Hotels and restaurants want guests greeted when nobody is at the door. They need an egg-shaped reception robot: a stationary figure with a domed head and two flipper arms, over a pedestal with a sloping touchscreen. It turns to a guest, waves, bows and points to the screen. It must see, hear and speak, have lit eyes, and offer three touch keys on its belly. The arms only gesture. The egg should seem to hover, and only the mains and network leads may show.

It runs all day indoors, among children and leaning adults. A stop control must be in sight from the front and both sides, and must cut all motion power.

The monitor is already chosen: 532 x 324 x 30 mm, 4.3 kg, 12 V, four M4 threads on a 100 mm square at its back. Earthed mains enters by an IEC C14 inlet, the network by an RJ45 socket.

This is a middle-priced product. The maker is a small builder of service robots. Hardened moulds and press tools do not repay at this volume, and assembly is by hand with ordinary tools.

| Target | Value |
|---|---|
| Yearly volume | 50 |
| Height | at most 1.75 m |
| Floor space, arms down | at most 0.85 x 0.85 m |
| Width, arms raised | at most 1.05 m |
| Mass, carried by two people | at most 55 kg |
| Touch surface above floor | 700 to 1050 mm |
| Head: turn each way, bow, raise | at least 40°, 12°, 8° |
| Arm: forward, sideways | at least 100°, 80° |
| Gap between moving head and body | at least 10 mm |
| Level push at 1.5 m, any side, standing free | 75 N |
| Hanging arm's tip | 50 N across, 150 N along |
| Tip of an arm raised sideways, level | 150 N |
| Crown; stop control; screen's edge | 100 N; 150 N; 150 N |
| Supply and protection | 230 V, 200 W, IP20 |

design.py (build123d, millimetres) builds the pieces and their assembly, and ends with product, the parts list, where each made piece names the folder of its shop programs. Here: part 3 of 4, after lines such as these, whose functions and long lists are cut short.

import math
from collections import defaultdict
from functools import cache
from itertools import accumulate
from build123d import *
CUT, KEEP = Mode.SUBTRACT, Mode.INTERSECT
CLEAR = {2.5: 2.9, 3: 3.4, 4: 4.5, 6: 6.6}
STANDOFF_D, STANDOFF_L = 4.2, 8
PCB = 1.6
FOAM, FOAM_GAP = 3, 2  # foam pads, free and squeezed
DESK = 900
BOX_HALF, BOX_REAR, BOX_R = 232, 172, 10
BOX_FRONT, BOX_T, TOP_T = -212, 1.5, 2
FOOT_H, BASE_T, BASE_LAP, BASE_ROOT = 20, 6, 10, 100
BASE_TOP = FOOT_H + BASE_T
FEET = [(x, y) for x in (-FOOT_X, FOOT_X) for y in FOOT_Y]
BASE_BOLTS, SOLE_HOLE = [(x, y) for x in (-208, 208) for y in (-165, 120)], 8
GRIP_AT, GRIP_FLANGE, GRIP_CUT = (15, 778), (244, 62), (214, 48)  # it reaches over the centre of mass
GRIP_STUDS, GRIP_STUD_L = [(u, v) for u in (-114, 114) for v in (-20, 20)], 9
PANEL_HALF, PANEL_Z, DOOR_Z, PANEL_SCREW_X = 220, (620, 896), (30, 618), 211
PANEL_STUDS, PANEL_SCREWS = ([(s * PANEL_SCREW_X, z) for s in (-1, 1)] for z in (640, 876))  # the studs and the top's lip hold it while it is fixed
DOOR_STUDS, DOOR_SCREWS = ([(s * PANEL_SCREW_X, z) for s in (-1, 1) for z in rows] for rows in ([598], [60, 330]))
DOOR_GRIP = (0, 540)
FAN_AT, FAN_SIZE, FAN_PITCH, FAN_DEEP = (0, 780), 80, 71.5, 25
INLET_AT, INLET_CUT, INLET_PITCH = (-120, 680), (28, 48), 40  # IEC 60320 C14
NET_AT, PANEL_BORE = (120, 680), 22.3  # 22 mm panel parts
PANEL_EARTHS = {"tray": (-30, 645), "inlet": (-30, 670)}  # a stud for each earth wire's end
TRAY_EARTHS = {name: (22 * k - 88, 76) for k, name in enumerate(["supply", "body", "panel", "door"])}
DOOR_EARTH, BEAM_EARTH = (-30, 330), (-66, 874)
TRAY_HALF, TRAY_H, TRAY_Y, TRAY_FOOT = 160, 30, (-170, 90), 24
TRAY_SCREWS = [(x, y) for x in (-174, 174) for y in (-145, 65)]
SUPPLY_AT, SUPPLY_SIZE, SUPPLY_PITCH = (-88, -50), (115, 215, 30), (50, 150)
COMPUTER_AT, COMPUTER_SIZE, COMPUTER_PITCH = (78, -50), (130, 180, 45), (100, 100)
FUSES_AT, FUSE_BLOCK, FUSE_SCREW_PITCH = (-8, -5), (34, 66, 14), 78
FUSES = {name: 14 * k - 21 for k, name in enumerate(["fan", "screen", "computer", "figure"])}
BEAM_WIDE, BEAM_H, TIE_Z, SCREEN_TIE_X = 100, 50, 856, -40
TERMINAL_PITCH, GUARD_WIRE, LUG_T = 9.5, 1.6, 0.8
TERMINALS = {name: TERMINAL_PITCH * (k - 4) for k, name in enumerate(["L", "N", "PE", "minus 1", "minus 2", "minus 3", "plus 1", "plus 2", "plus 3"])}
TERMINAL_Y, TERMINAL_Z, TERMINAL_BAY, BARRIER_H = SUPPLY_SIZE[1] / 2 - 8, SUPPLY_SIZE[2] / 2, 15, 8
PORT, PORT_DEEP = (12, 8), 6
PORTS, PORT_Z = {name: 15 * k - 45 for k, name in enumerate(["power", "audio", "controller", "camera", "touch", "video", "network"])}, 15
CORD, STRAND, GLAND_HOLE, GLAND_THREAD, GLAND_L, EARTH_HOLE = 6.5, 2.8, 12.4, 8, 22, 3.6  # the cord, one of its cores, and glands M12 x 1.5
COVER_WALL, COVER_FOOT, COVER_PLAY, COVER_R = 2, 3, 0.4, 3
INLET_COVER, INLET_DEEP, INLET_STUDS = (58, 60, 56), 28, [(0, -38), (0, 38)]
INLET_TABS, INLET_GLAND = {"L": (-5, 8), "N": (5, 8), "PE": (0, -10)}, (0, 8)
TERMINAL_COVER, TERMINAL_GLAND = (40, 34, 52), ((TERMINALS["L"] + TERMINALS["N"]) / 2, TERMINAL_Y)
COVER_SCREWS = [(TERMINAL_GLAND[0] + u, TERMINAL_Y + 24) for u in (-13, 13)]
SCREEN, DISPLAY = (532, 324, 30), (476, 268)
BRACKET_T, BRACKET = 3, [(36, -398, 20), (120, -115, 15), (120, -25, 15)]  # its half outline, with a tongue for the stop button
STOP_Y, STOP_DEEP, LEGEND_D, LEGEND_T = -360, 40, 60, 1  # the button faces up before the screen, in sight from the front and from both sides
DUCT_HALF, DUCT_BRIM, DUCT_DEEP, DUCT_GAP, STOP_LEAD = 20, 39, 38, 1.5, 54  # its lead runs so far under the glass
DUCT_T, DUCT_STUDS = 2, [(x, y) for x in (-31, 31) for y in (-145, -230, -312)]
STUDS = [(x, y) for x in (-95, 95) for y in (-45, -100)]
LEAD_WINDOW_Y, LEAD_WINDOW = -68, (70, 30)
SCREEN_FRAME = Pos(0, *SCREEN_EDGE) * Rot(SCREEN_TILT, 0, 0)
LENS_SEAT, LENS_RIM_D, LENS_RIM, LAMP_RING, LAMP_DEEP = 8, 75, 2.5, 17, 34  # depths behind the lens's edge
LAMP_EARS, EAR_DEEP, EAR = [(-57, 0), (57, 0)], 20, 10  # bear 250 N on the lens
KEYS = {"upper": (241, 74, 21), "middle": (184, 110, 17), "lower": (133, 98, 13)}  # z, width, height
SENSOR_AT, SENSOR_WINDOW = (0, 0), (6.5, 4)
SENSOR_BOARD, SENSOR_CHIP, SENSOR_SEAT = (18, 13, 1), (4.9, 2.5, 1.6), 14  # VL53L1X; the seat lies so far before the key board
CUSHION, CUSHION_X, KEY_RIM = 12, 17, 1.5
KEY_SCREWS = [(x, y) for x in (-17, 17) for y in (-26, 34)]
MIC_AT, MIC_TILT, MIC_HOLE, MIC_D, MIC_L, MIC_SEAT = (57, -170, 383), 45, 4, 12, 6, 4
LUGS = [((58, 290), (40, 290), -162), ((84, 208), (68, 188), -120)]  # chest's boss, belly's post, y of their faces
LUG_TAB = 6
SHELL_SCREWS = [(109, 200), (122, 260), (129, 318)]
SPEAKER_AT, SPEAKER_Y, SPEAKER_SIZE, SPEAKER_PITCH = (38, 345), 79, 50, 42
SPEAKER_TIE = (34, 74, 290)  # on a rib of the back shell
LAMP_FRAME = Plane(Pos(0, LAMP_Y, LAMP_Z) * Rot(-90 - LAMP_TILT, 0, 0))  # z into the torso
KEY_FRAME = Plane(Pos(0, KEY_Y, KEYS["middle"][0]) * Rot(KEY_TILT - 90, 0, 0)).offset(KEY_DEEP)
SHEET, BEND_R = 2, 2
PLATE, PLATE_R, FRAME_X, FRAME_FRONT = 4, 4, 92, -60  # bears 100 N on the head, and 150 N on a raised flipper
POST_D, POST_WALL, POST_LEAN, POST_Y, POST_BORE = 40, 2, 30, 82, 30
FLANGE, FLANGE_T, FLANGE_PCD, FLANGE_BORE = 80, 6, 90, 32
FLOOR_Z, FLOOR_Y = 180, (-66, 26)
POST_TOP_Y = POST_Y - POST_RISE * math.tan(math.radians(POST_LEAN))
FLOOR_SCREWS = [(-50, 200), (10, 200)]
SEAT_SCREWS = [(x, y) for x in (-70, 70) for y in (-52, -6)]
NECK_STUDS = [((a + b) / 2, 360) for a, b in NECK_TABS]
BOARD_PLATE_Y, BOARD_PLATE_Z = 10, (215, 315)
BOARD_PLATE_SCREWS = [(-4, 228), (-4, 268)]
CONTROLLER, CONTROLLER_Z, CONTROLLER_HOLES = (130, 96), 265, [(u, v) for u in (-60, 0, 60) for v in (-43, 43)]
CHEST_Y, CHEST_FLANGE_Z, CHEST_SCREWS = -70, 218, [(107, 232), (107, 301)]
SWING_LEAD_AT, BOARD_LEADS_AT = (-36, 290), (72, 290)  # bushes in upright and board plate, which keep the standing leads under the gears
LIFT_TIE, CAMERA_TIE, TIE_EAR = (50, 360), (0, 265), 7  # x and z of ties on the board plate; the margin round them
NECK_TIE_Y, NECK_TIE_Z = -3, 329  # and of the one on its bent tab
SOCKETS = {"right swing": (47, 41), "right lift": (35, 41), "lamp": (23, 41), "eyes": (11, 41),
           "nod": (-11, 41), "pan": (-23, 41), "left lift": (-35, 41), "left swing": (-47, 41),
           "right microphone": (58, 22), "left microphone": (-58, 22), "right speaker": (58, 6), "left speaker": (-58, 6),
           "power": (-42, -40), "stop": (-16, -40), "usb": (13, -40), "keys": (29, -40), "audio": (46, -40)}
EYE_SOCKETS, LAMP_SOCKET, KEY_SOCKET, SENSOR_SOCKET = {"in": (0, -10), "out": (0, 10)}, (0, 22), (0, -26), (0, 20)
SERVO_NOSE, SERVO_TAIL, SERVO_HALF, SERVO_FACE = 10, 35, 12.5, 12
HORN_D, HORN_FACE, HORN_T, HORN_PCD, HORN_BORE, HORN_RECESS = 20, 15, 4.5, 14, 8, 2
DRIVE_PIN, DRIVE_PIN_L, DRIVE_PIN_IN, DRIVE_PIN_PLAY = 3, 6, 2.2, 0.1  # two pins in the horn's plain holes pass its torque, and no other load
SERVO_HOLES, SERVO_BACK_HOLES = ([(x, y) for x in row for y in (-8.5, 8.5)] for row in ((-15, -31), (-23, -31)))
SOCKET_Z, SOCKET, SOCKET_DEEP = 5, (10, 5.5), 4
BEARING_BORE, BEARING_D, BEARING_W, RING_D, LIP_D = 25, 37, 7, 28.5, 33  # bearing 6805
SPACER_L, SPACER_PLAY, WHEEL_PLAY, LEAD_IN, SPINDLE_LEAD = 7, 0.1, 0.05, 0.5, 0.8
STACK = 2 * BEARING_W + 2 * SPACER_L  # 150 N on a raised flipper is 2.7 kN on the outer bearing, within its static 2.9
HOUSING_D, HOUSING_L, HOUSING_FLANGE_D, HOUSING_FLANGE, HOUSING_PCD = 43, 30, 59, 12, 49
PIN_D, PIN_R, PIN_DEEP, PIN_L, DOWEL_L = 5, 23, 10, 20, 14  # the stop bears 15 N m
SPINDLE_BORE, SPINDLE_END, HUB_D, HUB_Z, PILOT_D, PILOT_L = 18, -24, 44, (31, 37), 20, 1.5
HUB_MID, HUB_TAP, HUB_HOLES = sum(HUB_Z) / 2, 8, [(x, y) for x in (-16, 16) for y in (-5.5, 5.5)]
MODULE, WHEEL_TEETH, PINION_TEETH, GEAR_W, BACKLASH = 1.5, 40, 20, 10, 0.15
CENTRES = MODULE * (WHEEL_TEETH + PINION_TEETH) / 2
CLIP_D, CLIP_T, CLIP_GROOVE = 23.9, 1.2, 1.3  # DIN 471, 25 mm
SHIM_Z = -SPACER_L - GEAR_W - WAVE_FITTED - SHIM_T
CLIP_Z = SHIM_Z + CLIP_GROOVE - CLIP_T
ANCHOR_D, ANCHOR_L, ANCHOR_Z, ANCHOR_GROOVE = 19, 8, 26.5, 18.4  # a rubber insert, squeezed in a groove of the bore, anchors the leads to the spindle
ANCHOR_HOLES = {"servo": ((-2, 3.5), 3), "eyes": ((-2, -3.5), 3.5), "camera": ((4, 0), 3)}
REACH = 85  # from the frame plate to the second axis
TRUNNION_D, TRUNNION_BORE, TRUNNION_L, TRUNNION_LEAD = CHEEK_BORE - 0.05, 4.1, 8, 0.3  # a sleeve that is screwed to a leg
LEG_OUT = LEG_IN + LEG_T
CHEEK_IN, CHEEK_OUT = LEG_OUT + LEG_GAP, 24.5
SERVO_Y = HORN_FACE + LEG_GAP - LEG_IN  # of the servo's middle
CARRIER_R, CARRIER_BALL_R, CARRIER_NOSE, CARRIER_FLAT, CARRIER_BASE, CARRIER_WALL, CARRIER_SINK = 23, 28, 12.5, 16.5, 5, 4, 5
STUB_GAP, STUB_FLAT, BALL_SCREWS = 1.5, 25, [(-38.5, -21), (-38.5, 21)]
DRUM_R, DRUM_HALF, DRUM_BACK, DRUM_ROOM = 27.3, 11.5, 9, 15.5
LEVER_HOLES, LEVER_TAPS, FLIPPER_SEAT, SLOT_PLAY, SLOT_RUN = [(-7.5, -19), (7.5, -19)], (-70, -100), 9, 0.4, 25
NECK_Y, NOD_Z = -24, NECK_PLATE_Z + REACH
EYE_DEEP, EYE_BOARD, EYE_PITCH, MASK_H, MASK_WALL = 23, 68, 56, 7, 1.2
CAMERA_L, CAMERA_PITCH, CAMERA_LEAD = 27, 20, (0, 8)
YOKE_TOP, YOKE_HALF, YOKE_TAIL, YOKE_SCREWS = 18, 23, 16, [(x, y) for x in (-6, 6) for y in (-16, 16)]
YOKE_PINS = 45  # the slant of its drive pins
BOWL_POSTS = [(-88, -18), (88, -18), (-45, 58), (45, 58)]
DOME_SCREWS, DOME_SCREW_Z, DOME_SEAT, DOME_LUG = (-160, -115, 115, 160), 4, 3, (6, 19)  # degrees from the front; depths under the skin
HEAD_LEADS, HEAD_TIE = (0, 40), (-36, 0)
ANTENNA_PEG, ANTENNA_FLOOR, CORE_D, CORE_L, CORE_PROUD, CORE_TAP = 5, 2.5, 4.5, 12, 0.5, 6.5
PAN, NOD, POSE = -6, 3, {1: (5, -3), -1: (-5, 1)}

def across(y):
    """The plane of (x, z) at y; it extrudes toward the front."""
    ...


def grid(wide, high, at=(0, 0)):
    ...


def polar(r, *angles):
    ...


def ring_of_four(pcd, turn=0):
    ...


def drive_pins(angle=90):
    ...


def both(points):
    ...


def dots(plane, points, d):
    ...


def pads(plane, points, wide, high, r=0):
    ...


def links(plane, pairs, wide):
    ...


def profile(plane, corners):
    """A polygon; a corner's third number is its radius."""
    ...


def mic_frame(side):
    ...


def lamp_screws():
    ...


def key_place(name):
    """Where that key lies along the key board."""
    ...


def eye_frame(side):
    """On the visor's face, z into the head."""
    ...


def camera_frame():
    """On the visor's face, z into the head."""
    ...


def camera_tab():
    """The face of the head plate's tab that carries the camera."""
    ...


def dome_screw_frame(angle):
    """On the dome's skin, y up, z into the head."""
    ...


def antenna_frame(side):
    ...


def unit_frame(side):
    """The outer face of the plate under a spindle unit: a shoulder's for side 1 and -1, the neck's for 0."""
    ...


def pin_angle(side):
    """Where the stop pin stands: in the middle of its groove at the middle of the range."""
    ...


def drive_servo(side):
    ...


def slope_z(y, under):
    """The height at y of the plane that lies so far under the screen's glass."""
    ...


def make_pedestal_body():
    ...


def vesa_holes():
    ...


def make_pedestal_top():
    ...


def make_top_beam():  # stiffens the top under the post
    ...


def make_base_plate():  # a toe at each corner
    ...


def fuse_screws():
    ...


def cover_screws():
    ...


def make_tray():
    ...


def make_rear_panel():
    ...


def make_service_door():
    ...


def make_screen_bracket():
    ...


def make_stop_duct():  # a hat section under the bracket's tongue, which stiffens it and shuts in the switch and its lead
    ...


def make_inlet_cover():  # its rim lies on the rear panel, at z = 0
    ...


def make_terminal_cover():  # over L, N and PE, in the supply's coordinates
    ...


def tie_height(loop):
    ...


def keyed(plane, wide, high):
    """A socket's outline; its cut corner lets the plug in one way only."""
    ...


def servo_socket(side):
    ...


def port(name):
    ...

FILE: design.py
def screen_housing():
    wide, high, deep = SCREEN
    middle = [(0, -high / 2)]
    with BuildPart() as housing:
        extrude(pads(Plane.XY, middle, wide, high, 9), -deep)
        chamfer(housing.edges().group_by(Axis.Z)[0], 8)
        fillet(housing.edges().group_by(Axis.Z)[-1], 2)
        extrude(pads(Plane.XY, middle, DISPLAY[0] + 2, DISPLAY[1] + 2), -2, mode=CUT)
        extrude(dots(Plane.XY, [(0, -(high - DISPLAY[1]) / 4)], 5), -1, mode=CUT)
        extrude(dots(Plane.XY.offset(-deep), vesa_holes(), 4), 9, mode=CUT)
        extrude(pads(Plane.XY.offset(-deep), [(0, LEAD_WINDOW_Y)], LEAD_WINDOW[0] - 6, LEAD_WINDOW[1] - 10, 2), 8, mode=CUT)
    return housing.part


def power_supply():
    wide, long, high = SUPPLY_SIZE
    with BuildPart() as supply:
        extrude(pads(Plane.XY, [(0, 0)], wide, long, 2), high)
        extrude(pads(Plane.XY.offset(TERMINAL_Z), [(0, long / 2)], wide - 10, 2 * TERMINAL_BAY), high, mode=CUT)
        with BuildSketch(Plane.XY.offset(TERMINAL_Z)):  # barriers between its screw terminals
            with Locations((0, TERMINAL_Y)):
                with GridLocations(TERMINAL_PITCH, 1, 10, 1):
                    Rectangle(1.5, 14)
        extrude(amount=BARRIER_H)
        with BuildSketch(Plane.XY.offset(high)):
            with GridLocations(1, 12, 1, 13):
                Rectangle(wide - 30, 4)
        extrude(amount=-1, mode=CUT)
        extrude(dots(Plane.XY, grid(*SUPPLY_PITCH), 4), 6, mode=CUT)
    return supply.part


def computer():
    wide, long, high = COMPUTER_SIZE
    with BuildPart() as box:
        extrude(pads(Plane.XY, [(0, 0)], wide, long, 4), high)
        with BuildSketch(Plane.XY.offset(high)):
            with GridLocations(8, 1, 15, 1):
                Rectangle(5, long)
        extrude(amount=-12, mode=CUT)
        for name in PORTS:
            extrude(keyed(port(name), *PORT), -PORT_DEEP, mode=CUT)
        extrude(dots(Plane.XY, grid(*COMPUTER_PITCH), 4), 6, mode=CUT)
    return box.part


def fan():
    with BuildPart() as part:
        extrude(pads(Plane.XY, [(0, 0)], FAN_SIZE, FAN_SIZE, 4), FAN_DEEP)
        extrude(dots(Plane.XY, [(0, 0)], FAN_SIZE - 3), FAN_DEEP, mode=CUT)
        extrude(links(Plane.XY, [((0, 0), p) for p in polar(FAN_SIZE / 2 - 2, 0, 90, 180, 270)], 3), 3)
        extrude(dots(Plane.XY, [(0, 0)], 32), FAN_DEEP - 2)
        with PolarLocations(25, 7):
            with Locations((0, 0, FAN_DEEP / 2 + 1)):
                Box(22, 20, 1.2, rotation=(40, 0, 0))
        extrude(dots(Plane.XY, grid(FAN_PITCH, FAN_PITCH), CLEAR[4]), FAN_DEEP, mode=CUT)
    return part.part


def fan_guard():
    eyes = grid(FAN_PITCH, FAN_PITCH)
    with BuildPart() as guard:
        with BuildSketch():
            for r in range(38, 5, -6):
                Circle(r + 0.8)
                Circle(r - 0.8, mode=CUT)
        extrude(amount=GUARD_WIRE)
        extrude(links(Plane.XY, [(eyes[0], eyes[3]), (eyes[1], eyes[2])], GUARD_WIRE), GUARD_WIRE)
        extrude(dots(Plane.XY, eyes, 8), GUARD_WIRE)
        extrude(dots(Plane.XY, eyes, CLEAR[4]), GUARD_WIRE, mode=CUT)
    return guard.part


def mains_inlet():
    with BuildPart() as inlet:
        extrude(pads(Plane.XY, [(0, 0)], 50, 58, 6), 3)
        extrude(pads(Plane.XY, [(0, 0)], INLET_CUT[0] - 0.5, INLET_CUT[1] - 0.5, 1), -INLET_DEEP)
        extrude(profile(Plane.XY.offset(3), [(-12, -22), (12, -22), (12, -11), (7, -6), (-7, -6), (-12, -11)]), -17, mode=CUT)
        extrude(pads(Plane.XY.offset(-14), [(-7, -16), (0, -12), (7, -16)], 2, 4), 13)
        extrude(pads(Plane.XY.offset(3), [(0, 1)], 22, 8, 1), 0.8)
        extrude(pads(Plane.XY.offset(3), [(0, 16)], 18, 11, 1), 4)
        extrude(dots(Plane.XY, both([(INLET_PITCH / 2, 0)]), CLEAR[3]), 3, mode=CUT)
    return inlet.part


def network_socket():
    with BuildPart() as socket:
        revolve(profile(Plane.XZ, [(0, -28), (11, -28), (11, 0), (14, 0), (14, 2), (13, 3), (0, 3)]), Axis.Z)
        for z, deep in ((3, -13), (-28, 13)):
            extrude(pads(Plane.XY.offset(z), [(0, 0)], 12, 9), deep, mode=CUT)
    return socket.part


def stop_button():
    with BuildPart() as button:
        revolve(profile(Plane.XZ, [(0, -STOP_DEEP), (11, -STOP_DEEP), (11, 0), (15, 0), (15, 10), (9, 10), (9, 18), (20, 18), (20, 28, 5), (0, 31)]), Axis.Z)
    return button.part


def grip():
    """Its pocket bears on the edge of the cut-out; the studs on its back only hold it in."""
    wide, high = GRIP_CUT[0] - 0.5, GRIP_CUT[1] - 0.5
    with BuildPart() as part:
        extrude(pads(Plane.XY, [(0, 0)], *GRIP_FLANGE, 8), 3)
        extrude(pads(Plane.XY, [(0, 0)], wide, high, 4), -22)
        extrude(dots(Plane.XY, GRIP_STUDS, 4), -GRIP_STUD_L)
        extrude(pads(Plane.XY.offset(3), [(0, 0)], wide - 4, high - 4, 3), -23, mode=CUT)
        fillet(part.edges().group_by(Axis.Z)[-1], 2)
    return part.part


def foot():
    with BuildPart() as part:
        revolve(profile(Plane.XZ, [(0, -FOOT_H), (17, -FOOT_H, 2), (20, 0), (3, 0), (3, BASE_T), (0, BASE_T)]), Axis.Z)
    return part.part


def ring_terminal():
    with BuildPart() as terminal:
        extrude(dots(Plane.XY, [(0, 0)], 8), LUG_T)
        extrude(pads(Plane.XY, [(7, 0)], 14, 4), LUG_T)
        extrude(pads(Plane.XY, [(11, 0)], 8, 4), 4)
        extrude(dots(Plane.XY, [(0, 0)], 4.3), LUG_T, mode=CUT)
    return terminal.part


# ================================================================ Places, joins and order of assembly
# The machine screws in the figure have a locking patch, DIN 267-28, which their names leave out
# Clinch nuts and studs of coated pieces go in before the coat, and earth spots are masked; the order shows them at assembly

PLACES, BODIES, JOINS = defaultdict(list), {"frame": []}, []
FLIP, UP, DOWN, FRONT, REAR, LEFT, RIGHT = Rot(180, 0, 0), (0, 0, 1), (0, 0, -1), (0, -1, 0), (0, 1, 0), (1, 0, 0), (-1, 0, 0)
FIGURE = Pos(0, 0, DESK)
HEAD = FIGURE * Pos(0, NECK_Y, NOD_Z) * Rot(0, 0, PAN) * Rot(NOD, 0, 0)
SIDES = {1: "left", -1: "right"}


def way(place, local=UP):
    return tuple(round(v, 6) for v in (place * Pos(*local)).position - place.position)


def point(place, x=0, y=0, z=0):
    return [round(v, 3) for v in (place * Pos(x, y, z)).position]


def on(place, points, z=0, flip=False):
    return [place * Pos(u, v, z) * (FLIP if flip else Pos()) for u, v in points]


def copy_of(piece, body, place):
    PLACES[piece].append(place)
    BODIES.setdefault(body, []).append(name := f"{piece}-{len(PLACES[piece])}")
    return name


def put(names, direction=UP, travel=40):
    return {"put": [names] if isinstance(names, str) else names, "from": direction, "travel": travel}


def fit(piece, body, places, travel=25, into=None, how="press", local=UP):
    """Steps for copies that each come in along their own axis."""
    batches = defaultdict(list)
    for place in places:
        batches[way(place, local)].append(name := copy_of(piece, body, place))
        if into:
            JOINS.append([name, into, how])
    return [put(names, direction, travel) for direction, names in batches.items()]


def fit_inside(piece, places, lift):
    """Steps for copies that come into the pedestal through its open back, and go the last so many millimetres along their own axis."""
    return [{"put": [copy_of(piece, "frame", place)], "path": [[lift * v for v in way(place)], [-place.position.X / 2, 0, 0],
                                                               [0, BOX_REAR + 40 - place.position.Y, 0]]} for place in places]


def group(name, steps, direction=UP, travel=60):
    return [{"group": name, "steps": steps}, put("@" + name, direction, travel)]


def facing(plane, points, z=0, flip=False, base=FIGURE):
    return on(base * plane.location, points, z, flip)


def sideways(points, x, inward=False, base=FIGURE, sides=(-1, 1)):
    """Places at (y, z) on those sides, x from the middle, that look outward."""
    return [p for side in sides for p in facing(Plane.YZ, points, side * x, (side < 0) != inward, base)]


def turned(side):
    """The angle of a spindle in its housing."""
    return -side * POSE[side][0] if side else PAN


def unit_place(side):
    return FIGURE * unit_frame(side).location


def spindle_place(side):
    return unit_place(side) * Rot(0, 0, turned(side))


def second_axis(side):
    return spindle_place(side) * Plane((0, 0, REACH), x_dir=UP, z_dir=REAR).location


def carried_servo(side):
    return second_axis(side) * Pos(0, 0, SERVO_Y)


def ball_place(side):
    return spindle_place(side) * Plane((0, 0, REACH), x_dir=UP, z_dir=(1, 0, 0)).location


def flipper_place(side):
    return ball_place(side) * Rot(0, -POSE[side][1], 0)


AXES = {0: ("pan", "nod", "neck", "head"), 1: ("left swing", "left lift", "left shoulder", "left arm"),
        -1: ("right swing", "right lift", "right shoulder", "right arm")}
UNITS = defaultdict(dict)


def plugged(servo, body, place, socket):
    """The lead's plug goes into a servo before that is fitted."""
    return [put(servo), *fit("Servo plug", body, [place * servo_socket(socket).location], 10, servo[0])]


def drive_steps(side):
    """Servo and pinion go onto their plate; the pinion's spigot centres it on the horn."""
    base, unit, axis = unit_place(side), UNITS[side], AXES[side][0]
    shaft = base * Pos(-CENTRES, 0, 0) * Rot(0, 0, 180 / PINION_TEETH - turned(side) * WHEEL_TEETH / PINION_TEETH)
    unit["drive"] = [copy_of("Servo case", "frame", base * drive_servo(side)), copy_of("Servo output", axis + " pinion", shaft * Pos(0, 0, SERVO_FACE))]
    unit["pinion"] = copy_of("Pinion", axis + " pinion", shaft * Pos(0, 0, -SPACER_L - GEAR_W))
    return [*group(axis + " servo", plugged(unit["drive"], "frame", base * drive_servo(side), -1 if side else 1), way(base), 20),
            *fit("Screw M2.5x10", "frame", on(base * drive_servo(side), SERVO_HOLES, -SERVO_FACE - PLATE, True)),
            put(unit["pinion"], way(base, DOWN), 20),
            *fit("Screw M3x18", axis + " pinion", on(shaft, ring_of_four(HORN_PCD), -SPACER_L - GEAR_W, True))]

def spindle_and_servo(side, output, fork, extras, away):
    """The bushes are pressed into the bare carrier. The fork is slid over the second servo and onto its horn; both go into the carrier,
    and the trunnions are screwed on from outside. The servo's screws are tightened last, so that it centres itself on the drive pins."""
    base, servo, unit, (_, axis, turning, carried) = spindle_place(side), carried_servo(side), UNITS[side], AXES[side]
    unit["spindle"], carrier = copy_of("Spindle", turning, base), copy_of("Servo carrier", turning, base)
    unit["second"] = [copy_of("Servo case", turning, servo), copy_of("Servo output", carried, output)]
    cheeks = lambda y: [outward * Pos(0, 0, y) for outward in (second_axis(side), second_axis(side) * FLIP)]
    pins = fit("Drive pin", carried, on(output, drive_pins(), DRIVE_PIN_IN - HORN_FACE - DRIVE_PIN_L), 10, fork, local=DOWN)
    onto_horn = {"put": [f"@{axis} fork"], "path": [[(DRIVE_PIN_IN + 0.1) * v for v in way(servo, DOWN)], [45 * v for v in away]]}
    coupled = [*plugged(unit["second"], turning, servo, 1), {"group": axis + " fork", "steps": [put(fork), *pins, *extras]}, onto_horn]
    return [put(unit["spindle"]), *fit("Lead anchor", turning, [base * Pos(0, 0, ANCHOR_Z)], 15, unit["spindle"]),
            *group(axis + " carrier", [put(carrier), *fit("Cheek bush", turning, cheeks(CHEEK_OUT), 10, carrier)], way(base), 40),
            *fit("Screw M3x10", turning, on(base, HUB_HOLES, HUB_Z[1] + CARRIER_BASE), 70), *group(axis + " servo", coupled, way(base), 60),
            *fit("Trunnion", carried, cheeks(LEG_OUT), 15), *fit("Countersunk screw M4x12", carried, cheeks(LEG_OUT + TRUNNION_L)),
            *fit("Screw M2.5x10", turning, on(servo, SERVO_BACK_HOLES, SERVO_FACE + CARRIER_WALL))]


def housing_place(side):
    return unit_place(side) * Rot(0, 0, pin_angle(side))


def housing_steps(side):
    """The housing is pressed onto the spindle on the bench; a whole arm or head is then held to its plate by a circlip and four screws."""
    base, seat, (axis, _, turning, _) = unit_place(side), housing_place(side), AXES[side]
    housing, back = copy_of("Bearing housing", "frame", seat), way(base, DOWN)
    steps = [put(housing)]
    for z in (STACK - BEARING_W, 0):
        rings = [copy_of("Bearing outer ring", "frame", base * Pos(0, 0, z)), copy_of("Bearing inner ring", turning, base * Pos(0, 0, z))]
        JOINS.extend([[rings[0], housing, "press"], [rings[1], UNITS[side]["spindle"], "press"]])
        steps += [put(rings, back, 30), *(put(copy_of("Spacer", turning, base * Pos(0, 0, z - k * SPACER_L)), back, 30) for k in (1, 2) if z)]
    steps += fit("Stop pin", "frame", on(seat, [(PIN_R, 0)], PIN_DEEP - PIN_L), into=housing, local=DOWN)
    steps += fit("Dowel", "frame", on(seat, [(-PIN_R, 0)], PIN_DEEP - DOWEL_L), into=housing, local=DOWN)
    return group(axis + " housing", steps, back, 50)


def hub_screws(side):
    base = spindle_place(side) * Plane.XZ.location
    return fit("Screw M3x10", AXES[side][2], on(base, [(0, HUB_MID)], STUB_FLAT) + on(base, [(0, HUB_MID)], -STUB_FLAT, True))


def fixing_steps(side):
    """From behind the plate, on the bench: the housing's screws, then wheel, wave washer, shim and circlip."""
    base, unit, turning = spindle_place(side), UNITS[side], AXES[side][2]
    steps = fit("Screw M4x12", "frame", on(housing_place(side), ring_of_four(HOUSING_PCD), -PLATE, True), 40)
    steps += fit("Spacer", turning, [base * Pos(0, 0, -SPACER_L)], local=DOWN)
    steps += fit("Feather key", turning, [base], 8, into=unit["spindle"], local=(1, 0, 0))
    unit["wheel"] = copy_of("Gear wheel", turning, base * Pos(0, 0, -SPACER_L - GEAR_W))
    return [*steps, put(unit["wheel"], way(base, DOWN), 20), *fit("Wave washer", turning, [base * Pos(0, 0, -SPACER_L - GEAR_W) * FLIP], 10),
            *fit("Shim", turning, [base * Pos(0, 0, SHIM_Z)], 10, local=DOWN), *fit("Circlip", turning, [base * Pos(0, 0, CLIP_Z - CLIP_GROOVE)], 10, local=DOWN)]


def arm_steps(side):
    ball, arm, (_, _, turning, carried) = ball_place(side), flipper_place(side), AXES[side]
    drum = [*fit("Lift drum", carried, [arm], 100, local=DOWN), *fit("Tapping screw 2.9x19", carried, facing(Plane.YZ, LEVER_HOLES, -DRUM_BACK, True, arm))]
    steps = [*spindle_and_servo(side, arm * Plane.XZ.offset(SERVO_Y).location, copy_of("Lever", carried, arm), drum, way(arm, DOWN)), *housing_steps(side),
             *fit("Ball cup", turning, [ball], 40, local=FRONT), *fit("Ball cap", turning, [ball], 40, local=REAR), *hub_screws(side),
             *fit("Tapping screw 2.2x9.5", turning, facing(across(3), BALL_SCREWS, 0, True, ball))]
    return [*group(SIDES[side] + " arm unit", steps, (side, 0, 0), 60), *fixing_steps(side)]


def flipper_steps(side):
    arm, carried = flipper_place(side), AXES[side][3]
    UNITS[side]["flipper"] = copy_of(SIDES[side].capitalize() + " flipper", carried, arm)
    return [put(UNITS[side]["flipper"], way(arm, DOWN), 85),
            *fit("Screw M3x10", carried, facing(across(side * FLIPPER_SEAT), [(0, z) for z in LEVER_TAPS], 0, side > 0, arm), 50)]


def eye_board_place(side):
    return HEAD * eye_frame(side).offset(EYE_DEEP).location * FLIP


HEAD_TIE_PLACE = HEAD * Plane((*HEAD_TIE, YOKE_TOP + SHEET), x_dir=FRONT, z_dir=UP).location


def head_steps():
    output, eyes = HEAD * Plane.YZ.offset(SERVO_Y).location * Rot(0, 0, YOKE_PINS - 90), [eye_board_place(side) for side in SIDES]
    corners, tab = lambda z: [p for eye in eyes for p in on(eye, grid(EYE_PITCH, EYE_PITCH), z)], HEAD * camera_tab().location
    steps = [*spindle_and_servo(0, output, copy_of("Nod yoke", "head", HEAD), [], way(HEAD)),
             *fit("Neck sleeve", "neck", [spindle_place(0)], 110, local=DOWN), *hub_screws(0), *housing_steps(0)]
    plate = [*fit("Head plate", "head", [HEAD]), *fit("Standoff", "head", corners(-STANDOFF_L), 10, "Head plate-1", local=DOWN),
             *fit("Head bush", "head", on(HEAD, [HEAD_LEADS], YOKE_TOP + SHEET), 15, "Head plate-1", "snap"),
             *fit("Small cable tie", "head", [HEAD_TIE_PLACE], 10, "Head plate-1", "snap"),
             *fit("Camera", "head", [tab * FLIP]), *fit("Screw M3x6", "head", on(tab, both([(CAMERA_PITCH / 2, 0)]), SHEET), 10),
             *fit("Eye board", "head", eyes), *fit("Eye mask", "head", [eye * Pos(0, 0, PCB) for eye in eyes]), *fit("Screw M3x8", "head", corners(PCB + 2))]
    steps += [*group("face", plate, way(HEAD), 20), *fit("Screw M3x6", "head", on(HEAD, YOKE_SCREWS, YOKE_TOP + SHEET)),
              *fit("Head bowl", "head", [HEAD], 130, local=DOWN), *fit("Tapping screw 2.9x9.5", "head", on(HEAD, BOWL_POSTS, YOKE_TOP + SHEET))]
    antennae = [HEAD * antenna_frame(side).location * Pos(0, 0, 1) for side in SIDES]
    visor = [*fit("Visor", "head", [HEAD]), *fit("Eye lens", "head", [HEAD * eye_frame(side).offset(0.3).location for side in SIDES], 10, "Visor-1", "glue"),
             *fit("Camera bezel", "head", [HEAD * camera_frame().location], 10, "Visor-1", "glue", DOWN)]
    JOINS.append(["Visor-1", "Visor tape-1", "glue"])
    dome = [*fit("Head dome", "head", [HEAD]), *fit("Visor tape", "head", [HEAD], 90, "Head dome-1", "glue", FRONT),
            *group("glazing", visor, way(HEAD, FRONT), 90)]
    for seat in antennae:
        core = copy_of("Antenna core", "head", seat)
        dome += [*group("moulding on " + core, [put(core), *fit("Antenna", "head", [seat], 15, core, "overmould")], way(seat), 15),
                 *fit("Screw M3x8", "head", on(seat, [(0, 0)], -ANTENNA_PEG - CORE_PROUD - ANTENNA_FLOOR, True))]
    return [*steps, *group("dome", dome, way(HEAD), 130),
            *fit("Tapping screw 2.9x13", "head", [HEAD * dome_screw_frame(angle).offset(DOME_SEAT).location * FLIP for angle in DOME_SCREWS])]


LAMP, KEYPAD = FIGURE * LAMP_FRAME.location, FIGURE * KEY_FRAME.location
LAMP_BOARD = LAMP * Pos(0, 0, LAMP_DEEP + PCB) * Rot(0, 180, 0)
CONTROL = FIGURE * Plane((0, BOARD_PLATE_Y - SHEET + STANDOFF_L, CONTROLLER_Z), x_dir=(-1, 0, 0), z_dir=REAR).location
TRAY = Pos(0, 0, BASE_TOP)
SUPPLY, COMPUTER = TRAY * Pos(*SUPPLY_AT, TRAY_H), TRAY * Pos(*COMPUTER_AT, TRAY_H)
FUSE_PLACE, BACK = TRAY * Pos(*FUSES_AT, TRAY_H), Pos(0, BOX_REAR, 0)
STOP = SCREEN_FRAME * Pos(0, STOP_Y, LEGEND_T - SCREEN[2])
STOP_BUSH = across(BOX_FRONT).location * Pos(0, slope_z(BOX_FRONT, STOP_LEAD))
INLET = across(BOX_REAR).location * Pos(*INLET_AT)
GLANDS = {"Inlet cover": INLET * Pos(*INLET_GLAND, INLET_COVER[2]), "Terminal cover": SUPPLY * Pos(*TERMINAL_GLAND, TERMINAL_COVER[2])}


def on_back(points, out):
    """Places at (x, z) on the pedestal's back, so far outside it, that look to the rear."""
    return [Plane((x, BOX_REAR + out, z), x_dir=(-1, 0, 0), z_dir=REAR).location for x, z in points]


def inside_back(points, deep):
    return [place * FLIP for place in on_back(points, -deep)]


def earth_point(sheet, place, t=BOX_T):
    """A stud in a bare spot, a ring terminal, a lock washer and a nut; place lies on the sheet's inner face."""
    return [*fit("Stud M4x12", "frame", [place * Pos(0, 0, -t)], 15, sheet, local=DOWN), *fit("Ring terminal", "frame", [place], 15),
            *fit("Lock washer M4", "frame", [place * Pos(0, 0, LUG_T)], 15), *fit("Nut M4", "frame", [place * Pos(0, 0, 2 * LUG_T)], 15)]


def mains_cover(piece, place):
    """It takes its gland on the bench, and is slid along the cord over the finished joints."""
    seat = GLANDS[piece]
    bench = [*fit(piece, "frame", [place]), *fit("Gland", "frame", [seat], 15), *fit("Gland nut", "frame", [seat * Pos(0, 0, -COVER_WALL) * FLIP], 60)]
    return group(piece.lower(), bench, way(place), 40)


def grips(places):
    return [*fit("Grip", "frame", places, 30), *fit("Lock nut M4", "frame", [p for place in places for p in on(place, GRIP_STUDS, -BOX_T, True)])]


def on_wall(x, y, z, looks):
    return Plane((x, y, z), x_dir=DOWN, z_dir=looks).location


PANEL_LUGS = {name: inside_back([at], 0)[0] for name, at in PANEL_EARTHS.items()}
TRAY_LUGS = {name: TRAY * Pos(*at, TRAY_H) * Rot(0, 0, 90) for name, at in TRAY_EARTHS.items()}
DOOR_LUG, BEAM_LUG = inside_back([DOOR_EARTH], 0)[0], on_wall(BEAM_EARTH[0], POST_Y + BEAM_WIDE / 2, BEAM_EARTH[1], REAR)
POST_TIE, SCREEN_TIE = on_wall(0, POST_Y + BEAM_WIDE / 2 - TOP_T, TIE_Z, FRONT), on_wall(SCREEN_TIE_X, POST_Y - BEAM_WIDE / 2, TIE_Z, FRONT)
LIFT_TIES = {side: FIGURE * on_wall(side * LIFT_TIE[0], BOARD_PLATE_Y, LIFT_TIE[1], REAR) for side in SIDES}
SPEAKER_TIES = {side: FIGURE * on_wall(side * SPEAKER_TIE[0], *SPEAKER_TIE[1:], (side, 0, 0)) for side in SIDES}
CAMERA_TIE_PLACE = FIGURE * on_wall(CAMERA_TIE[0], BOARD_PLATE_Y - SHEET, CAMERA_TIE[1], FRONT)
NECK_TIE = FIGURE * Plane((0, NECK_TIE_Y, NECK_TIE_Z), x_dir=REAR, z_dir=UP).location


def pedestal_steps():
    floor = Pos(0, 0, FOOT_H)
    tray = [*fit("Tray", "frame", [TRAY]), *fit("Clinch nut M4", "frame", on(TRAY, fuse_screws() + cover_screws(), TRAY_H - BOX_T, True), 10, "Tray-1"),
            *(step for lug in TRAY_LUGS.values() for step in earth_point("Tray-1", lug)),
            *fit("Fuse block", "frame", [FUSE_PLACE]), *fit("Screw M4x8", "frame", on(TRAY, fuse_screws(), TRAY_H + 3)),
            *fit("Power supply", "frame", [SUPPLY]), *fit("Computer", "frame", [COMPUTER]),
            *fit("Computer plug", "frame", [COMPUTER * port(name).location for name in PORTS], 10, "Computer-1"),
            *fit("Screw M4x6", "frame", on(SUPPLY, grid(*SUPPLY_PITCH), -BOX_T, True) + on(COMPUTER, grid(*COMPUTER_PITCH), -BOX_T, True)),
            *mains_cover("Terminal cover", SUPPLY), *fit("Screw M4x8", "frame", on(SUPPLY, COVER_SCREWS, COVER_FOOT), 60)]
    JOINS.extend([["Top beam-1", "Pedestal top-1", "weld"], ["Pedestal top-1", "Pedestal body-1", "weld"]])  # spot welds; TIG seam, ground flush
    box = [*fit("Pedestal top", "frame", [Pos()]), *fit("Top beam", "frame", [Pos()], local=DOWN), *fit("Pedestal body", "frame", [Pos()], 100, local=DOWN),
           *fit("Clinch nut M4", "frame", inside_back(PANEL_SCREWS + DOOR_SCREWS, BOX_T), 10, "Pedestal body-1"), *earth_point("Top beam-1", BEAM_LUG, TOP_T),
           *fit("Stud M4x12", "frame", on_back(PANEL_STUDS + DOOR_STUDS, -BOX_T), 15, "Pedestal body-1", local=DOWN),
           *fit("Small bush", "frame", [STOP_BUSH], 15, "Pedestal body-1", "snap"),
           *fit("Beam bush", "frame", on(FIGURE, [(0, POST_Y)], -2 * TOP_T, True), 15, "Top beam-1", "snap"),
           *fit("Cable tie", "frame", [POST_TIE, SCREEN_TIE], 10, "Top beam-1", "snap"),
           *grips(sideways([GRIP_AT], BOX_HALF, base=Pos()))]
    return [*fit("Base plate", "frame", [floor]), *fit("Foot", "frame", on(floor, FEET), 10, local=DOWN), *group("box", box, UP, 120),
            *fit_inside("Lock washer M6", on(TRAY, BASE_BOLTS, BOX_T), 120), *fit_inside("Screw M6x8", on(TRAY, BASE_BOLTS, BOX_T + LUG_T), 120),
            {"group": "electrics", "steps": tray}, {"put": ["@electrics"], "path": [[0, 0, 5], [0, 420, 0]]},
            *fit_inside("Screw M4x6", on(TRAY, TRAY_SCREWS, BOX_T), 120)]


def frame_steps():
    lean = Rot(POST_LEAN, 0, 0)
    low, high = FIGURE * Pos(0, POST_Y, 0), FIGURE * Pos(0, POST_TOP_Y, FLOOR_Z - FLANGE_T)
    post = [*fit("Post flange", "frame", [low], into="Post-1", how="weld"),
            put(copy_of("Post", "frame", FIGURE * Pos(0, (POST_Y + POST_TOP_Y) / 2, FLOOR_Z / 2) * lean)),
            *fit("Post flange", "frame", [high], into="Post-1", how="weld")]  # MIG fillets
    nuts = lambda plate, points, t=PLATE: [*fit(plate, "frame", [FIGURE]),
                                           *fit("Clinch nut M4", "frame", sideways(points, FRAME_X - PLATE - t, True), 10, plate + "-1")]
    outside = lambda side, piece, points: fit(piece, "frame", sideways(points, FRAME_X, sides=[side]))
    steps = [*group("post", post), *fit_inside("Screw M6x10", on(low, ring_of_four(FLANGE_PCD), -2 * TOP_T, True), 80),
             put(copy_of("Seat shell", "frame", FIGURE), way(lean), 240), *group("floor", nuts("Floor plate", FLOOR_SCREWS)),
             *fit("Screw M6x10", "frame", on(high, ring_of_four(FLANGE_PCD), FLANGE_T + PLATE)),
             *fit("Post bush", "frame", [high * Pos(0, 0, FLANGE_T + PLATE)], 20, "Floor plate-1", "snap"),
             *fit("Tapping screw 2.9x13", "frame", on(FIGURE, SEAT_SCREWS, FLOOR_Z + PLATE))]

    def side_steps(side):
        """An upright takes its drive and its arm on the bench."""
        upright, bush = SIDES[side].capitalize() + " upright", sideways([SWING_LEAD_AT], FRAME_X, sides=[side])
        bench = [*fit(upright, "frame", [FIGURE]), *fit("Cable bush", "frame", bush, 15, upright + "-1", "snap"), *drive_steps(side), *arm_steps(side)]
        return [*group(SIDES[side] + " side", bench, (side, 0, 0)), *outside(side, "Screw M4x12", FLOOR_SCREWS)]

    board = [*nuts("Board plate", BOARD_PLATE_SCREWS, SHEET), *fit("Standoff", "frame", on(CONTROL, CONTROLLER_HOLES, -STANDOFF_L), 10, "Board plate-1",
                                                                   local=DOWN),
             *fit("Small bush", "frame", facing(across(BOARD_PLATE_Y), both([BOARD_LEADS_AT]), 0, True), 15, "Board plate-1", "snap"),
             *fit("Small cable tie", "frame", [LIFT_TIES[1], NECK_TIE], 10, "Board plate-1", "snap"),
             *fit("Lead tie", "frame", [LIFT_TIES[-1], CAMERA_TIE_PLACE], 10, "Board plate-1", "snap"),
             *fit("Controller board", "frame", [CONTROL]), *fit("Screw M3x6", "frame", on(CONTROL, CONTROLLER_HOLES, PCB))]
    steps += [*side_steps(1), *group("controller", board, RIGHT, 90), *outside(1, "Screw M4x10", BOARD_PLATE_SCREWS)]
    # The neck plate's studs hang it on the left upright, and the right one is then pushed onto the others
    neck = [*fit("Neck plate", "frame", [FIGURE]), *fit("Stud M4x16", "frame", sideways(NECK_STUDS, FRAME_X - 2 * PLATE), 20, "Neck plate-1", local=DOWN),
            *drive_steps(0), *group("head unit", head_steps()), *fixing_steps(0)]
    steps += [{"group": "neck unit", "steps": neck}, {"put": ["@neck unit"], "path": [[-15, 0, 0], [0, 0, 80]]}, *outside(1, "Lock nut M4", NECK_STUDS),
              *side_steps(-1), *outside(-1, "Screw M4x10", BOARD_PLATE_SCREWS), *outside(-1, "Lock nut M4", NECK_STUDS)]
    return [*steps, *flipper_steps(1), *flipper_steps(-1)]


def shell_steps():
    sensor = fit("Distance sensor", "frame", on(KEYPAD, [SENSOR_AT], -SENSOR_SEAT), 15, "Middle key-1", "glue")
    belly = [*fit("Belly panel", "frame", [FIGURE]), *fit("Chest lens", "frame", [LAMP], 30),
             *fit("Lens gasket", "frame", [LAMP * Pos(0, 0, LENS_SEAT + LENS_RIM)]),
             *fit("Lamp cup", "frame", [LAMP]), *fit("Lamp board", "frame", [LAMP_BOARD], local=DOWN),
             *fit("Tapping screw 2.9x25", "frame", on(LAMP, lamp_screws(), LAMP_DEEP + PCB), 30),
             *(put(copy_of(name.capitalize() + " key", "frame", FIGURE), REAR) for name in KEYS), *sensor,
             *(step for name in KEYS for step in fit("Key cushion", "frame", on(KEYPAD, both([(CUSHION_X, key_place(name))]), -FOAM_GAP), 10,
                                                     name.capitalize() + " key-1", "glue")),
             *fit("Key board", "frame", [KEYPAD]), *fit("Tapping screw 2.9x9.5", "frame", on(KEYPAD, KEY_SCREWS, PCB))]
    chest = [*fit("Chest shell", "frame", [FIGURE]), *fit("Insert M4", "frame", facing(across(CHEST_Y), both(CHEST_SCREWS), 0, True), 10, "Chest shell-1"),  # knurled and melted in, not pressed cold
             *fit("Collar", "frame", [FIGURE], into="Chest shell-1", how="glue"),
             *fit("Microphone", "frame", [FIGURE * mic_frame(side).offset(MIC_SEAT).location for side in SIDES], 12, "Chest shell-1"),
             *group("belly", belly, REAR, 200),
             *fit("Tapping screw 2.9x13", "frame", [p for boss, _, y in LUGS for p in facing(across(y + LUG_TAB), both([boss]), 0, True)]),
             *fit("Tapping screw 2.9x19", "frame", on(LAMP, LAMP_EARS, EAR_DEEP + EAR))]
    speakers = facing(across(SPEAKER_Y), both([SPEAKER_AT]))
    back = [*fit("Back shell", "frame", [FIGURE]), *fit("Lead tie", "frame", SPEAKER_TIES.values(), 8, "Back shell-1", "snap"), *fit("Speaker", "frame", speakers),
            *fit("Tapping screw 2.9x9.5", "frame", [p for place in speakers for p in on(place, grid(SPEAKER_PITCH, SPEAKER_PITCH), 2)])]
    return [*group("chest", chest, FRONT, 200), *fit("Screw M4x10", "frame", facing(across(CHEST_Y + PLATE), both(CHEST_SCREWS), 0, True), 15),
            *group("back", back, REAR, 120), *fit("Tapping screw 2.9x16", "frame", facing(across(6), both(SHELL_SCREWS), 0, True), 60)]


def closing_steps():
    under, fan_holes, ears = SCREEN[2] + BRACKET_T, grid(FAN_PITCH, FAN_PITCH, FAN_AT), [(INLET_AT[0] + s * INLET_PITCH / 2, INLET_AT[1]) for s in SIDES]
    bracket = [*fit("Screen bracket", "frame", [SCREEN_FRAME * Pos(0, 0, -under)]),
               *fit("Stud M4x12", "frame", on(SCREEN_FRAME, STUDS, -SCREEN[2], True), 15, "Screen bracket-1", local=DOWN),
               *fit("Stud M4x12", "frame", on(SCREEN_FRAME, DUCT_STUDS, -SCREEN[2], True), 15, "Screen bracket-1", local=DOWN),
               *fit("Stop legend", "frame", [STOP * FLIP], local=DOWN), *fit("Stop button", "frame", [STOP], 45),
               *fit("Panel nut", "frame", [STOP * Pos(0, 0, -LEGEND_T - BRACKET_T) * FLIP], 45),
               *fit("Stop duct", "frame", [SCREEN_FRAME * Pos(0, 0, -under)], 45, local=DOWN),
               *fit("Lock nut M4", "frame", on(SCREEN_FRAME, DUCT_STUDS, -under - DUCT_T, True))]
    screen = [put([copy_of("Screen", "frame", SCREEN_FRAME), copy_of("Display", "frame", SCREEN_FRAME * Pos(0, -SCREEN[1] / 2, -2))]),
              *group("bracket", bracket, way(SCREEN_FRAME, DOWN)), *fit("Screw M4x10", "frame", on(SCREEN_FRAME, vesa_holes(), -under, True))]
    panel = [*fit("Rear panel", "frame", [BACK]), *(step for lug in PANEL_LUGS.values() for step in earth_point("Rear panel-1", lug)),
             *fit("Stud M4x12", "frame", on(INLET, INLET_STUDS, -BOX_T), 15, "Rear panel-1", local=DOWN),
             *fit("Fan", "frame", inside_back([FAN_AT], 0)), *fit("Fan guard", "frame", on_back([FAN_AT], BOX_T)),
             *fit("Screw M4x35", "frame", on_back(fan_holes, BOX_T + GUARD_WIRE), 40), *fit("Lock nut M4", "frame", inside_back(fan_holes, FAN_DEEP)),
             *fit("Mains inlet", "frame", on_back([INLET_AT], BOX_T), 35), *fit("Screw M3x10", "frame", on_back(ears, BOX_T + 3)),
             *fit("Lock nut M3", "frame", inside_back(ears, 0), 35),
             *mains_cover("Inlet cover", INLET), *fit("Lock nut M4", "frame", on(INLET, INLET_STUDS, COVER_FOOT)),
             *fit("Network socket", "frame", on_back([NET_AT], BOX_T), 35), *fit("Panel nut", "frame", inside_back([NET_AT], 0), 45)]
    door = [*fit("Service door", "frame", [BACK]), *earth_point("Service door-1", DOOR_LUG), *grips(on_back([DOOR_GRIP], BOX_T))]
    # The panel's upper edge is pushed up behind the top's lip, and its lower edge swung onto the studs
    under_lip = {"put": ["@panel"], "turn": {"at": [0, BOX_REAR, PANEL_Z[1]], "axis": LEFT, "angle": 3}, "path": [[0, 0.6, -12], [0, 100, 0]]}
    return [*group("screen", screen, way(SCREEN_FRAME), 30), *fit_inside("Lock washer M4", on(SCREEN_FRAME, STUDS, -under - TOP_T, True), 60),
            *fit_inside("Lock nut M4", on(SCREEN_FRAME, STUDS, -under - TOP_T - LUG_T, True), 60),
            {"group": "panel", "steps": panel}, under_lip, *fit("Screw M4x6", "frame", on_back(PANEL_SCREWS, BOX_T)), *group("door", door, REAR),
            *fit("Screw M4x6", "frame", on_back(DOOR_SCREWS, BOX_T)), *fit("Lock nut M4", "frame", on_back(PANEL_STUDS + DOOR_STUDS, BOX_T))]


ORDER = [*pedestal_steps(), *frame_steps(), *shell_steps(), *closing_steps()]


# ================================================================ Cables
# A lead of several cores is drawn as one, and its plug at a board is left out

POST_LANES = {"plus": (-7, 4), "minus": (-7, -3), "stop": (0, 6), "camera": (0, -6), "usb": (7, -3), "audio": (7, 4)}
SCREEN_LANES = {"plus": (-22, -2, -3.6), "minus": (-17, -2, 3.6), "touch": (0, -3.4, 0), "video": (18, 2, 0)}  # x at the screen, x and y in the tie
LOOP, SMALL_LOOP, LEAD_LOOP = 11.5, 6.6, 3.1  # of the cable ties round a bundle, two leads and one
LEAD_BOW = 22  # beyond the edge of the controller


def run(place, *stops, body="frame"):
    """A stretch of a lead; each stop is x, y, z and the heading there."""
    return [[body, point(place, x, y, z), way(place, Vector(heading).normalized())] for x, y, z, heading in stops]


def back_along(stretch):
    return [[body, at, [-v for v in heading]] for body, at, heading in stretch[::-1]]


def lead(d, colour, *stretches):
    return {"d": d, "finish": colour + " rubber", "through": [stop for stretch in stretches for stop in stretch]}


def from_socket(name):
    return run(CONTROL, (*SOCKETS[name], PCB, UP), (*SOCKETS[name], 14, UP))


def from_controller(name, to=None):
    """Out of its socket and forward again: at that place beside the board, or past its nearer long edge."""
    u, v = SOCKETS[name]
    x, y = to or (u, math.copysign(CONTROLLER[1] / 2 + LEAD_BOW, v))
    return from_socket(name) + run(CONTROL, ((u + x) / 2, (v + y) / 2, 14 + math.hypot(x - u, y - v) / 2, (x - u, y - v, 0)), (x, y, 14, DOWN), (x, y, 8, DOWN))


def tied(place, loop, lane=0):
    """Through a tie in the torso, so far from its middle."""
    return run(place, (3, lane, tie_height(loop), RIGHT), (-3, lane, tie_height(loop), RIGHT))


def through_spindle(side, lane):
    """From the last tie to the anchor a lead only twists, and is too short to reach a tooth."""
    x, y = ANCHOR_HOLES[lane][0]
    return (run(unit_place(side), (x, y, SPINDLE_END + 4, UP))
            + run(spindle_place(side), (x, y, ANCHOR_Z, UP), (x, y, ANCHOR_Z + ANCHOR_L, UP), body=AXES[side][2]))


def into_servo(place, body="frame", socket=1):
    return run(place, (-SERVO_TAIL - 4, 0, socket * SOCKET_Z, LEFT), (SOCKET_DEEP - SERVO_TAIL, 0, socket * SOCKET_Z, LEFT), body=body)


def in_tie(place, x, y):
    """Down through a tie on the top beam, so far from the bundle's middle."""
    return run(Pos(*point(place, z=tie_height(LOOP))), (x, y, 1, DOWN), (x, y, -6, DOWN))


def down_the_post(lane):
    (x, y), lean = POST_LANES[lane], way(Rot(POST_LEAN, 0, 0), DOWN)
    return run(FIGURE, (x, POST_TOP_Y + y, FLOOR_Z - 10, (0, 0.2, -1)), (x, (POST_TOP_Y + POST_Y) / 2 + y, FLOOR_Z / 2, lean),
               (x, POST_Y + y, 2, (0, 0.3, -1))) + in_tie(POST_TIE, x / 2, y / 2 + math.copysign(0.6, y))


def into_terminal(name, y=0):
    return run(SUPPLY, (TERMINALS[name], TERMINAL_Y + y, 130, DOWN), (TERMINALS[name], TERMINAL_Y + y, TERMINAL_Z, DOWN))


def into_port(name, x=0):
    x, face = PORTS[name] + x, COMPUTER_SIZE[1] / 2
    return run(COMPUTER, (x, face + 50, 160, DOWN), (x, face + 50, PORT_Z + 30, DOWN), (x, face + 20, PORT_Z, FRONT), (x, face - PORT_DEEP, PORT_Z, FRONT))


def on_fuse(name=None):
    """Down onto the tab behind that fuse, or onto the block's inlet."""
    x, y = (FUSE_BLOCK[0] / 2 - 5, FUSES[name]) if name else (5 - FUSE_BLOCK[0] / 2, 0)
    return run(FUSE_PLACE, (x, y, 110, DOWN), (x, y, FUSE_BLOCK[2] + 7, DOWN))


def on_lug(place):
    """Out of a ring terminal's barrel, and away from its sheet."""
    return run(place, (15, 0, 2.4, LEFT), (19, 0, 2.4, LEFT), (33, 0, 18, UP))

def figure_cables():
    leads, high = [], CONTROLLER_Z + CONTROLLER[1] / 2 + LEAD_BOW
    (bush_x, bush_z), (y, z), (speaker_x, speaker_z) = BOARD_LEADS_AT, SWING_LEAD_AT, SPEAKER_AT
    for side, name in SIDES.items():
        def through_bush(socket, u, v):
            return from_controller(socket, (-side * (bush_x + u), bush_z + v - CONTROLLER_Z)) + run(FIGURE, (side * (bush_x + u), -10, bush_z + v, FRONT))

        leads.append(lead(3, "black", through_bush(name + " swing", 0, 3),
                          run(FIGURE, (side * FRAME_X, y, z + 3, (side, 0, 0)), (side * 108, y - 20, z + 28, (0, -0.2, 1))),
                          into_servo(unit_place(side) * drive_servo(side), socket=-1)))
        leads.append(lead(3, "black", from_socket(name + " lift"), run(FIGURE, (side * 38, 45, high - 15, (side * 0.3, 0, 1))),
                          tied(LIFT_TIES[side], *((SMALL_LOOP, -1.7) if side > 0 else (LEAD_LOOP,))), through_spindle(side, "servo"),
                          into_servo(carried_servo(side), AXES[side][2])))
        leads.append(lead(2, "grey", through_bush(name + " microphone", 3, -3), run(FIGURE, (side * 68, -60, bush_z + 2, (0, -1, 0.4))),
                          run(FIGURE * mic_frame(side).location, (0, 0, 34, DOWN), (0, 0, MIC_SEAT + MIC_L, DOWN))))
        # a service loop lets the back shell stand 160 mm off while the speakers are plugged in
        leads.append(lead(3, "grey", from_socket(name + " speaker"),
                          run(FIGURE, (side * 62, 54, 248, DOWN), (side * 64, 56, 208, DOWN), (side * 47, 58, 190, (-side, 0, 0)), (side * 30, 61, 208, UP)),
                          tied(SPEAKER_TIES[side], LEAD_LOOP),
                          run(FIGURE, (side * speaker_x, SPEAKER_Y - 15, speaker_z - 26, UP), (side * speaker_x, SPEAKER_Y - 15, speaker_z - 16, UP))))
    leads.append(lead(3, "black", from_socket("pan"), run(FIGURE, (28, 45, high - 15, (0.5, 0, 1))), tied(LIFT_TIES[1], SMALL_LOOP, 1.7),
                      run(FIGURE, (53, 20, 384, UP)), into_servo(unit_place(0) * drive_servo(0))))
    leads.append(lead(2.5, "grey", from_controller("lamp"), run(FIGURE, (-SOCKETS["lamp"][0], -40, high - 2, FRONT)),
                      run(LAMP_BOARD, (*LAMP_SOCKET, -25, UP), (*LAMP_SOCKET, 0, UP))))
    leads.append(lead(3.5, "grey", from_controller("keys"), run(FIGURE, (-SOCKETS["keys"][0], -60, 202, FRONT), (-8, -105, 224, (0.4, -1, 0))),
                      run(KEYPAD, (*KEY_SOCKET, 18, DOWN), (*KEY_SOCKET, PCB, DOWN))))
    leads.append(lead(2, "grey", run(KEYPAD, (*SENSOR_AT, SENSOR_BOARD[2] - SENSOR_SEAT, UP), (*SENSOR_AT, 12, UP), (0, SENSOR_SOCKET[1] / 2, 22, REAR),
                                     (*SENSOR_SOCKET, 12, DOWN), (*SENSOR_SOCKET, PCB, DOWN))))

    # Three leads rise through the neck's spindle and twist there. Two of them slide in the head plate's bush as the head nods, and have a loop before their tie.
    def into_head(name, lane):
        (x, y), (u, v) = ANCHOR_HOLES[name][0], HEAD_TIE
        return (through_spindle(0, name) + run(spindle_place(0), (x - 7, y, 44.5, (-1, 0, 0.4)), (-28, y, 64, (-0.3, 0, 1)), body="neck")
                + run(HEAD, (y, HEAD_LEADS[1], YOKE_TOP, UP), (y, HEAD_LEADS[1], 36, UP), (u / 2 + y / 2, HEAD_LEADS[1] - 2 - 2 * lane, 54 + y, RIGHT),
                      (u + lane, 24, 38, (0, -0.8, -1)), (u + lane, v, YOKE_TOP + SHEET + tie_height(SMALL_LOOP), FRONT), body="head"))

    left_eye, right_eye = (eye_board_place(side) for side in SIDES)
    into_eye = lambda eye, name: run(eye, (*EYE_SOCKETS[name], -22, UP), (*EYE_SOCKETS[name], 0, UP), body="head")
    leads.append(lead(3, "black", from_controller("nod"), tied(NECK_TIE, SMALL_LOOP, -1.75), through_spindle(0, "servo"), into_servo(carried_servo(0), "neck")))
    leads.append(lead(3.5, "grey", from_controller("eyes"), tied(NECK_TIE, SMALL_LOOP, 1.5), into_head("eyes", -1.5),
                      run(HEAD, (HEAD_TIE[0], -27, 34, (0, -2, 1)), body="head"), into_eye(right_eye, "in")))
    leads.append(lead(3.5, "grey", back_along(into_eye(right_eye, "out")), run(HEAD, (0, -34, 46, LEFT), body="head"), into_eye(left_eye, "in")))
    leads.append(lead(3, "black", back_along(into_port("camera")), back_along(down_the_post("camera")), tied(CAMERA_TIE_PLACE, LEAD_LOOP),
                      into_head("camera", 1.75), run(HEAD * camera_tab().location, (*CAMERA_LEAD, 18, DOWN), (*CAMERA_LEAD, 0, DOWN), body="head")))
    return leads


def pedestal_cables():
    def from_power(x):
        u, v = SOCKETS["power"]
        return run(CONTROL, (u + x, v, PCB, UP), (u + x, v, 14, UP), (u + x + 4, v - 15, 29, FRONT), (u + x + 14, v - 30, 10, (0.7, 0, -1)))

    def from_screen(lane):
        x, u, v = SCREEN_LANES[lane]
        return (run(SCREEN_FRAME, (x, LEAD_WINDOW_Y, 8 - SCREEN[2], DOWN), (x, LEAD_WINDOW_Y, -60, DOWN))
                + run(Pos(SCREEN_TIE_X + u, 0, TIE_Z + v), (15, -85, -45, REAR), (0, -4, 31, REAR)) + in_tie(SCREEN_TIE, u, v))

    def earth(start, end, *between):
        return lead(STRAND, "green", start, run(Pos(), *between), back_along(on_lug(end)))

    def cord_end(cover, x=0):
        """Out of a cover, through its gland."""
        return run(GLANDS[cover], (x, 0, -GLAND_THREAD - 1, UP), (x, 0, GLAND_L + 5, UP))

    def tab(name):
        return run(INLET, (*INLET_TABS[name], INLET_DEEP - BOX_T, UP))

    # The rear panel's leads all come from the tray, with slack to draw it 200 mm off; the clamped cord is the first to go taut, its earth wire the last
    leads = [lead(CORD, "black", cord_end("Inlet cover"), run(Pos(), (-135, 25, 620, DOWN), (-175, -20, 400, DOWN)), back_along(cord_end("Terminal cover")))]
    for name, colour, x in (("L", "brown", -STRAND / 2), ("N", "blue", STRAND / 2)):
        leads += [lead(STRAND, colour, tab(name), cord_end("Inlet cover", x)[:1]),
                  lead(STRAND, colour, back_along(into_terminal(name))[:1], cord_end("Terminal cover", x)[:1])]
    leads += [earth(tab("PE") + run(INLET, (*INLET_TABS["PE"], INLET_COVER[2] + 4, UP)), PANEL_LUGS["inlet"], (-92, 90, 670, LEFT)),
              earth(on_lug(PANEL_LUGS["tray"]), TRAY_LUGS["panel"], (-50, 105, 690, UP), (-50, 80, 745, FRONT), (-50, 55, 690, DOWN), (-44, 100, 300, DOWN)),
              earth(on_lug(TRAY_LUGS["body"]), BEAM_LUG, (-84, 140, 560, UP), (-75, 166, 815, UP)),
              earth(on_lug(DOOR_LUG), TRAY_LUGS["door"], (-40, 120, 380, UP), (10, 100, 420, LEFT), (40, 100, 300, DOWN)),
              earth(back_along(into_terminal("PE")), TRAY_LUGS["supply"], (-98, 80, 215, REAR)),
              lead(4, "red", back_along(into_terminal("plus 1")), run(FUSE_PLACE, (-40, 30, 150, (1, -1, 0))), on_fuse())]
    for pole, colour, x in (("plus", "red", 2.5), ("minus", "black", -2.5)):
        source = lambda load, terminal, y=0: on_fuse(load) if pole == "plus" else into_terminal(terminal, y)
        leads += [lead(3, colour, from_power(x), down_the_post(pole), source("figure", "minus 1")),
                  lead(2.2, colour, from_screen(pole), source("screen", "minus 2", -3)),
                  lead(1.5, colour, run(Pos(FAN_AT[0] + x + 20, BOX_REAR - FAN_DEEP / 2, FAN_AT[1] - FAN_SIZE / 2), (0, 0, 0, DOWN), (0, 0, -30, DOWN),
                                        (0, -130, -110, FRONT), (0, -250, -250, DOWN)), source("fan", "minus 2", 3)),
                  lead(2.2, colour, back_along(source("computer", "minus 3")), run(COMPUTER, (-65, COMPUTER_SIZE[1] / 2 + 10, 195 + 2 * x, (1, 1, 0))),
                       into_port("power", x))]
    return [*leads,
            lead(3.5, "yellow", from_controller("stop"), run(FIGURE, (6, -2, 195, (-0.5, -1, -0.5))), down_the_post("stop"),
                 run(STOP_BUSH, (-10, -90, -220, UP), (0, 0, -12, UP), (0, 0, 2, UP)),
                 run(STOP, (0, 170, 10 - STOP_DEEP, FRONT), (0, 11, 10 - STOP_DEEP, FRONT))),
            lead(3.5, "black", from_controller("usb"), down_the_post("usb"), into_port("controller")),
            lead(3.5, "grey", from_controller("audio"), down_the_post("audio"), into_port("audio")),
            lead(4, "black", from_screen("touch"), into_port("touch")),
            lead(6, "black", from_screen("video"), into_port("video")),
            lead(5.5, "grey", run(Pos(NET_AT[0], BOX_REAR + BOX_T, NET_AT[1]), (0, -15, 0, FRONT), (0, -40, 0, FRONT), (20, -240, -220, DOWN)), into_port("network"))]


def cables():
    return figure_cables() + pedestal_cables()


def copies(piece, shape):
    return [place * shape for place in PLACES[piece]]


def tapped(d, points, z0, z1, male=False, pitch=None):
    pitch = pitch or {2.5: 0.45, 3: 0.5, 4: 0.7, 6: 1}[d]
    return [{"male": male, "d": d, "pitch": pitch, "from": [x, y, z0], "to": [x, y, z1]} for x, y in points]


if __name__ == "__main__":
    assembly = Compound(children=[
        *copies("Base plate", make_base_plate()),  # Base plate
        *copies("Pedestal body", make_pedestal_body()),  # Pedestal body
        *copies("Pedestal top", make_pedestal_top()),  # Pedestal top
        *copies("Top beam", make_top_beam()),  # Top beam
        *copies("Tray", make_tray()),  # Tray
        *copies("Rear panel", make_rear_panel()),  # Rear panel
        *copies("Service door", make_service_door()),  # Service door
        *copies("Screen bracket", make_screen_bracket()),  # Screen bracket
        *copies("Stop duct", make_stop_duct()),  # Stop duct
        *copies("Inlet cover", make_inlet_cover()),  # Inlet cover
        *copies("Terminal cover", make_terminal_cover()),  # Terminal cover
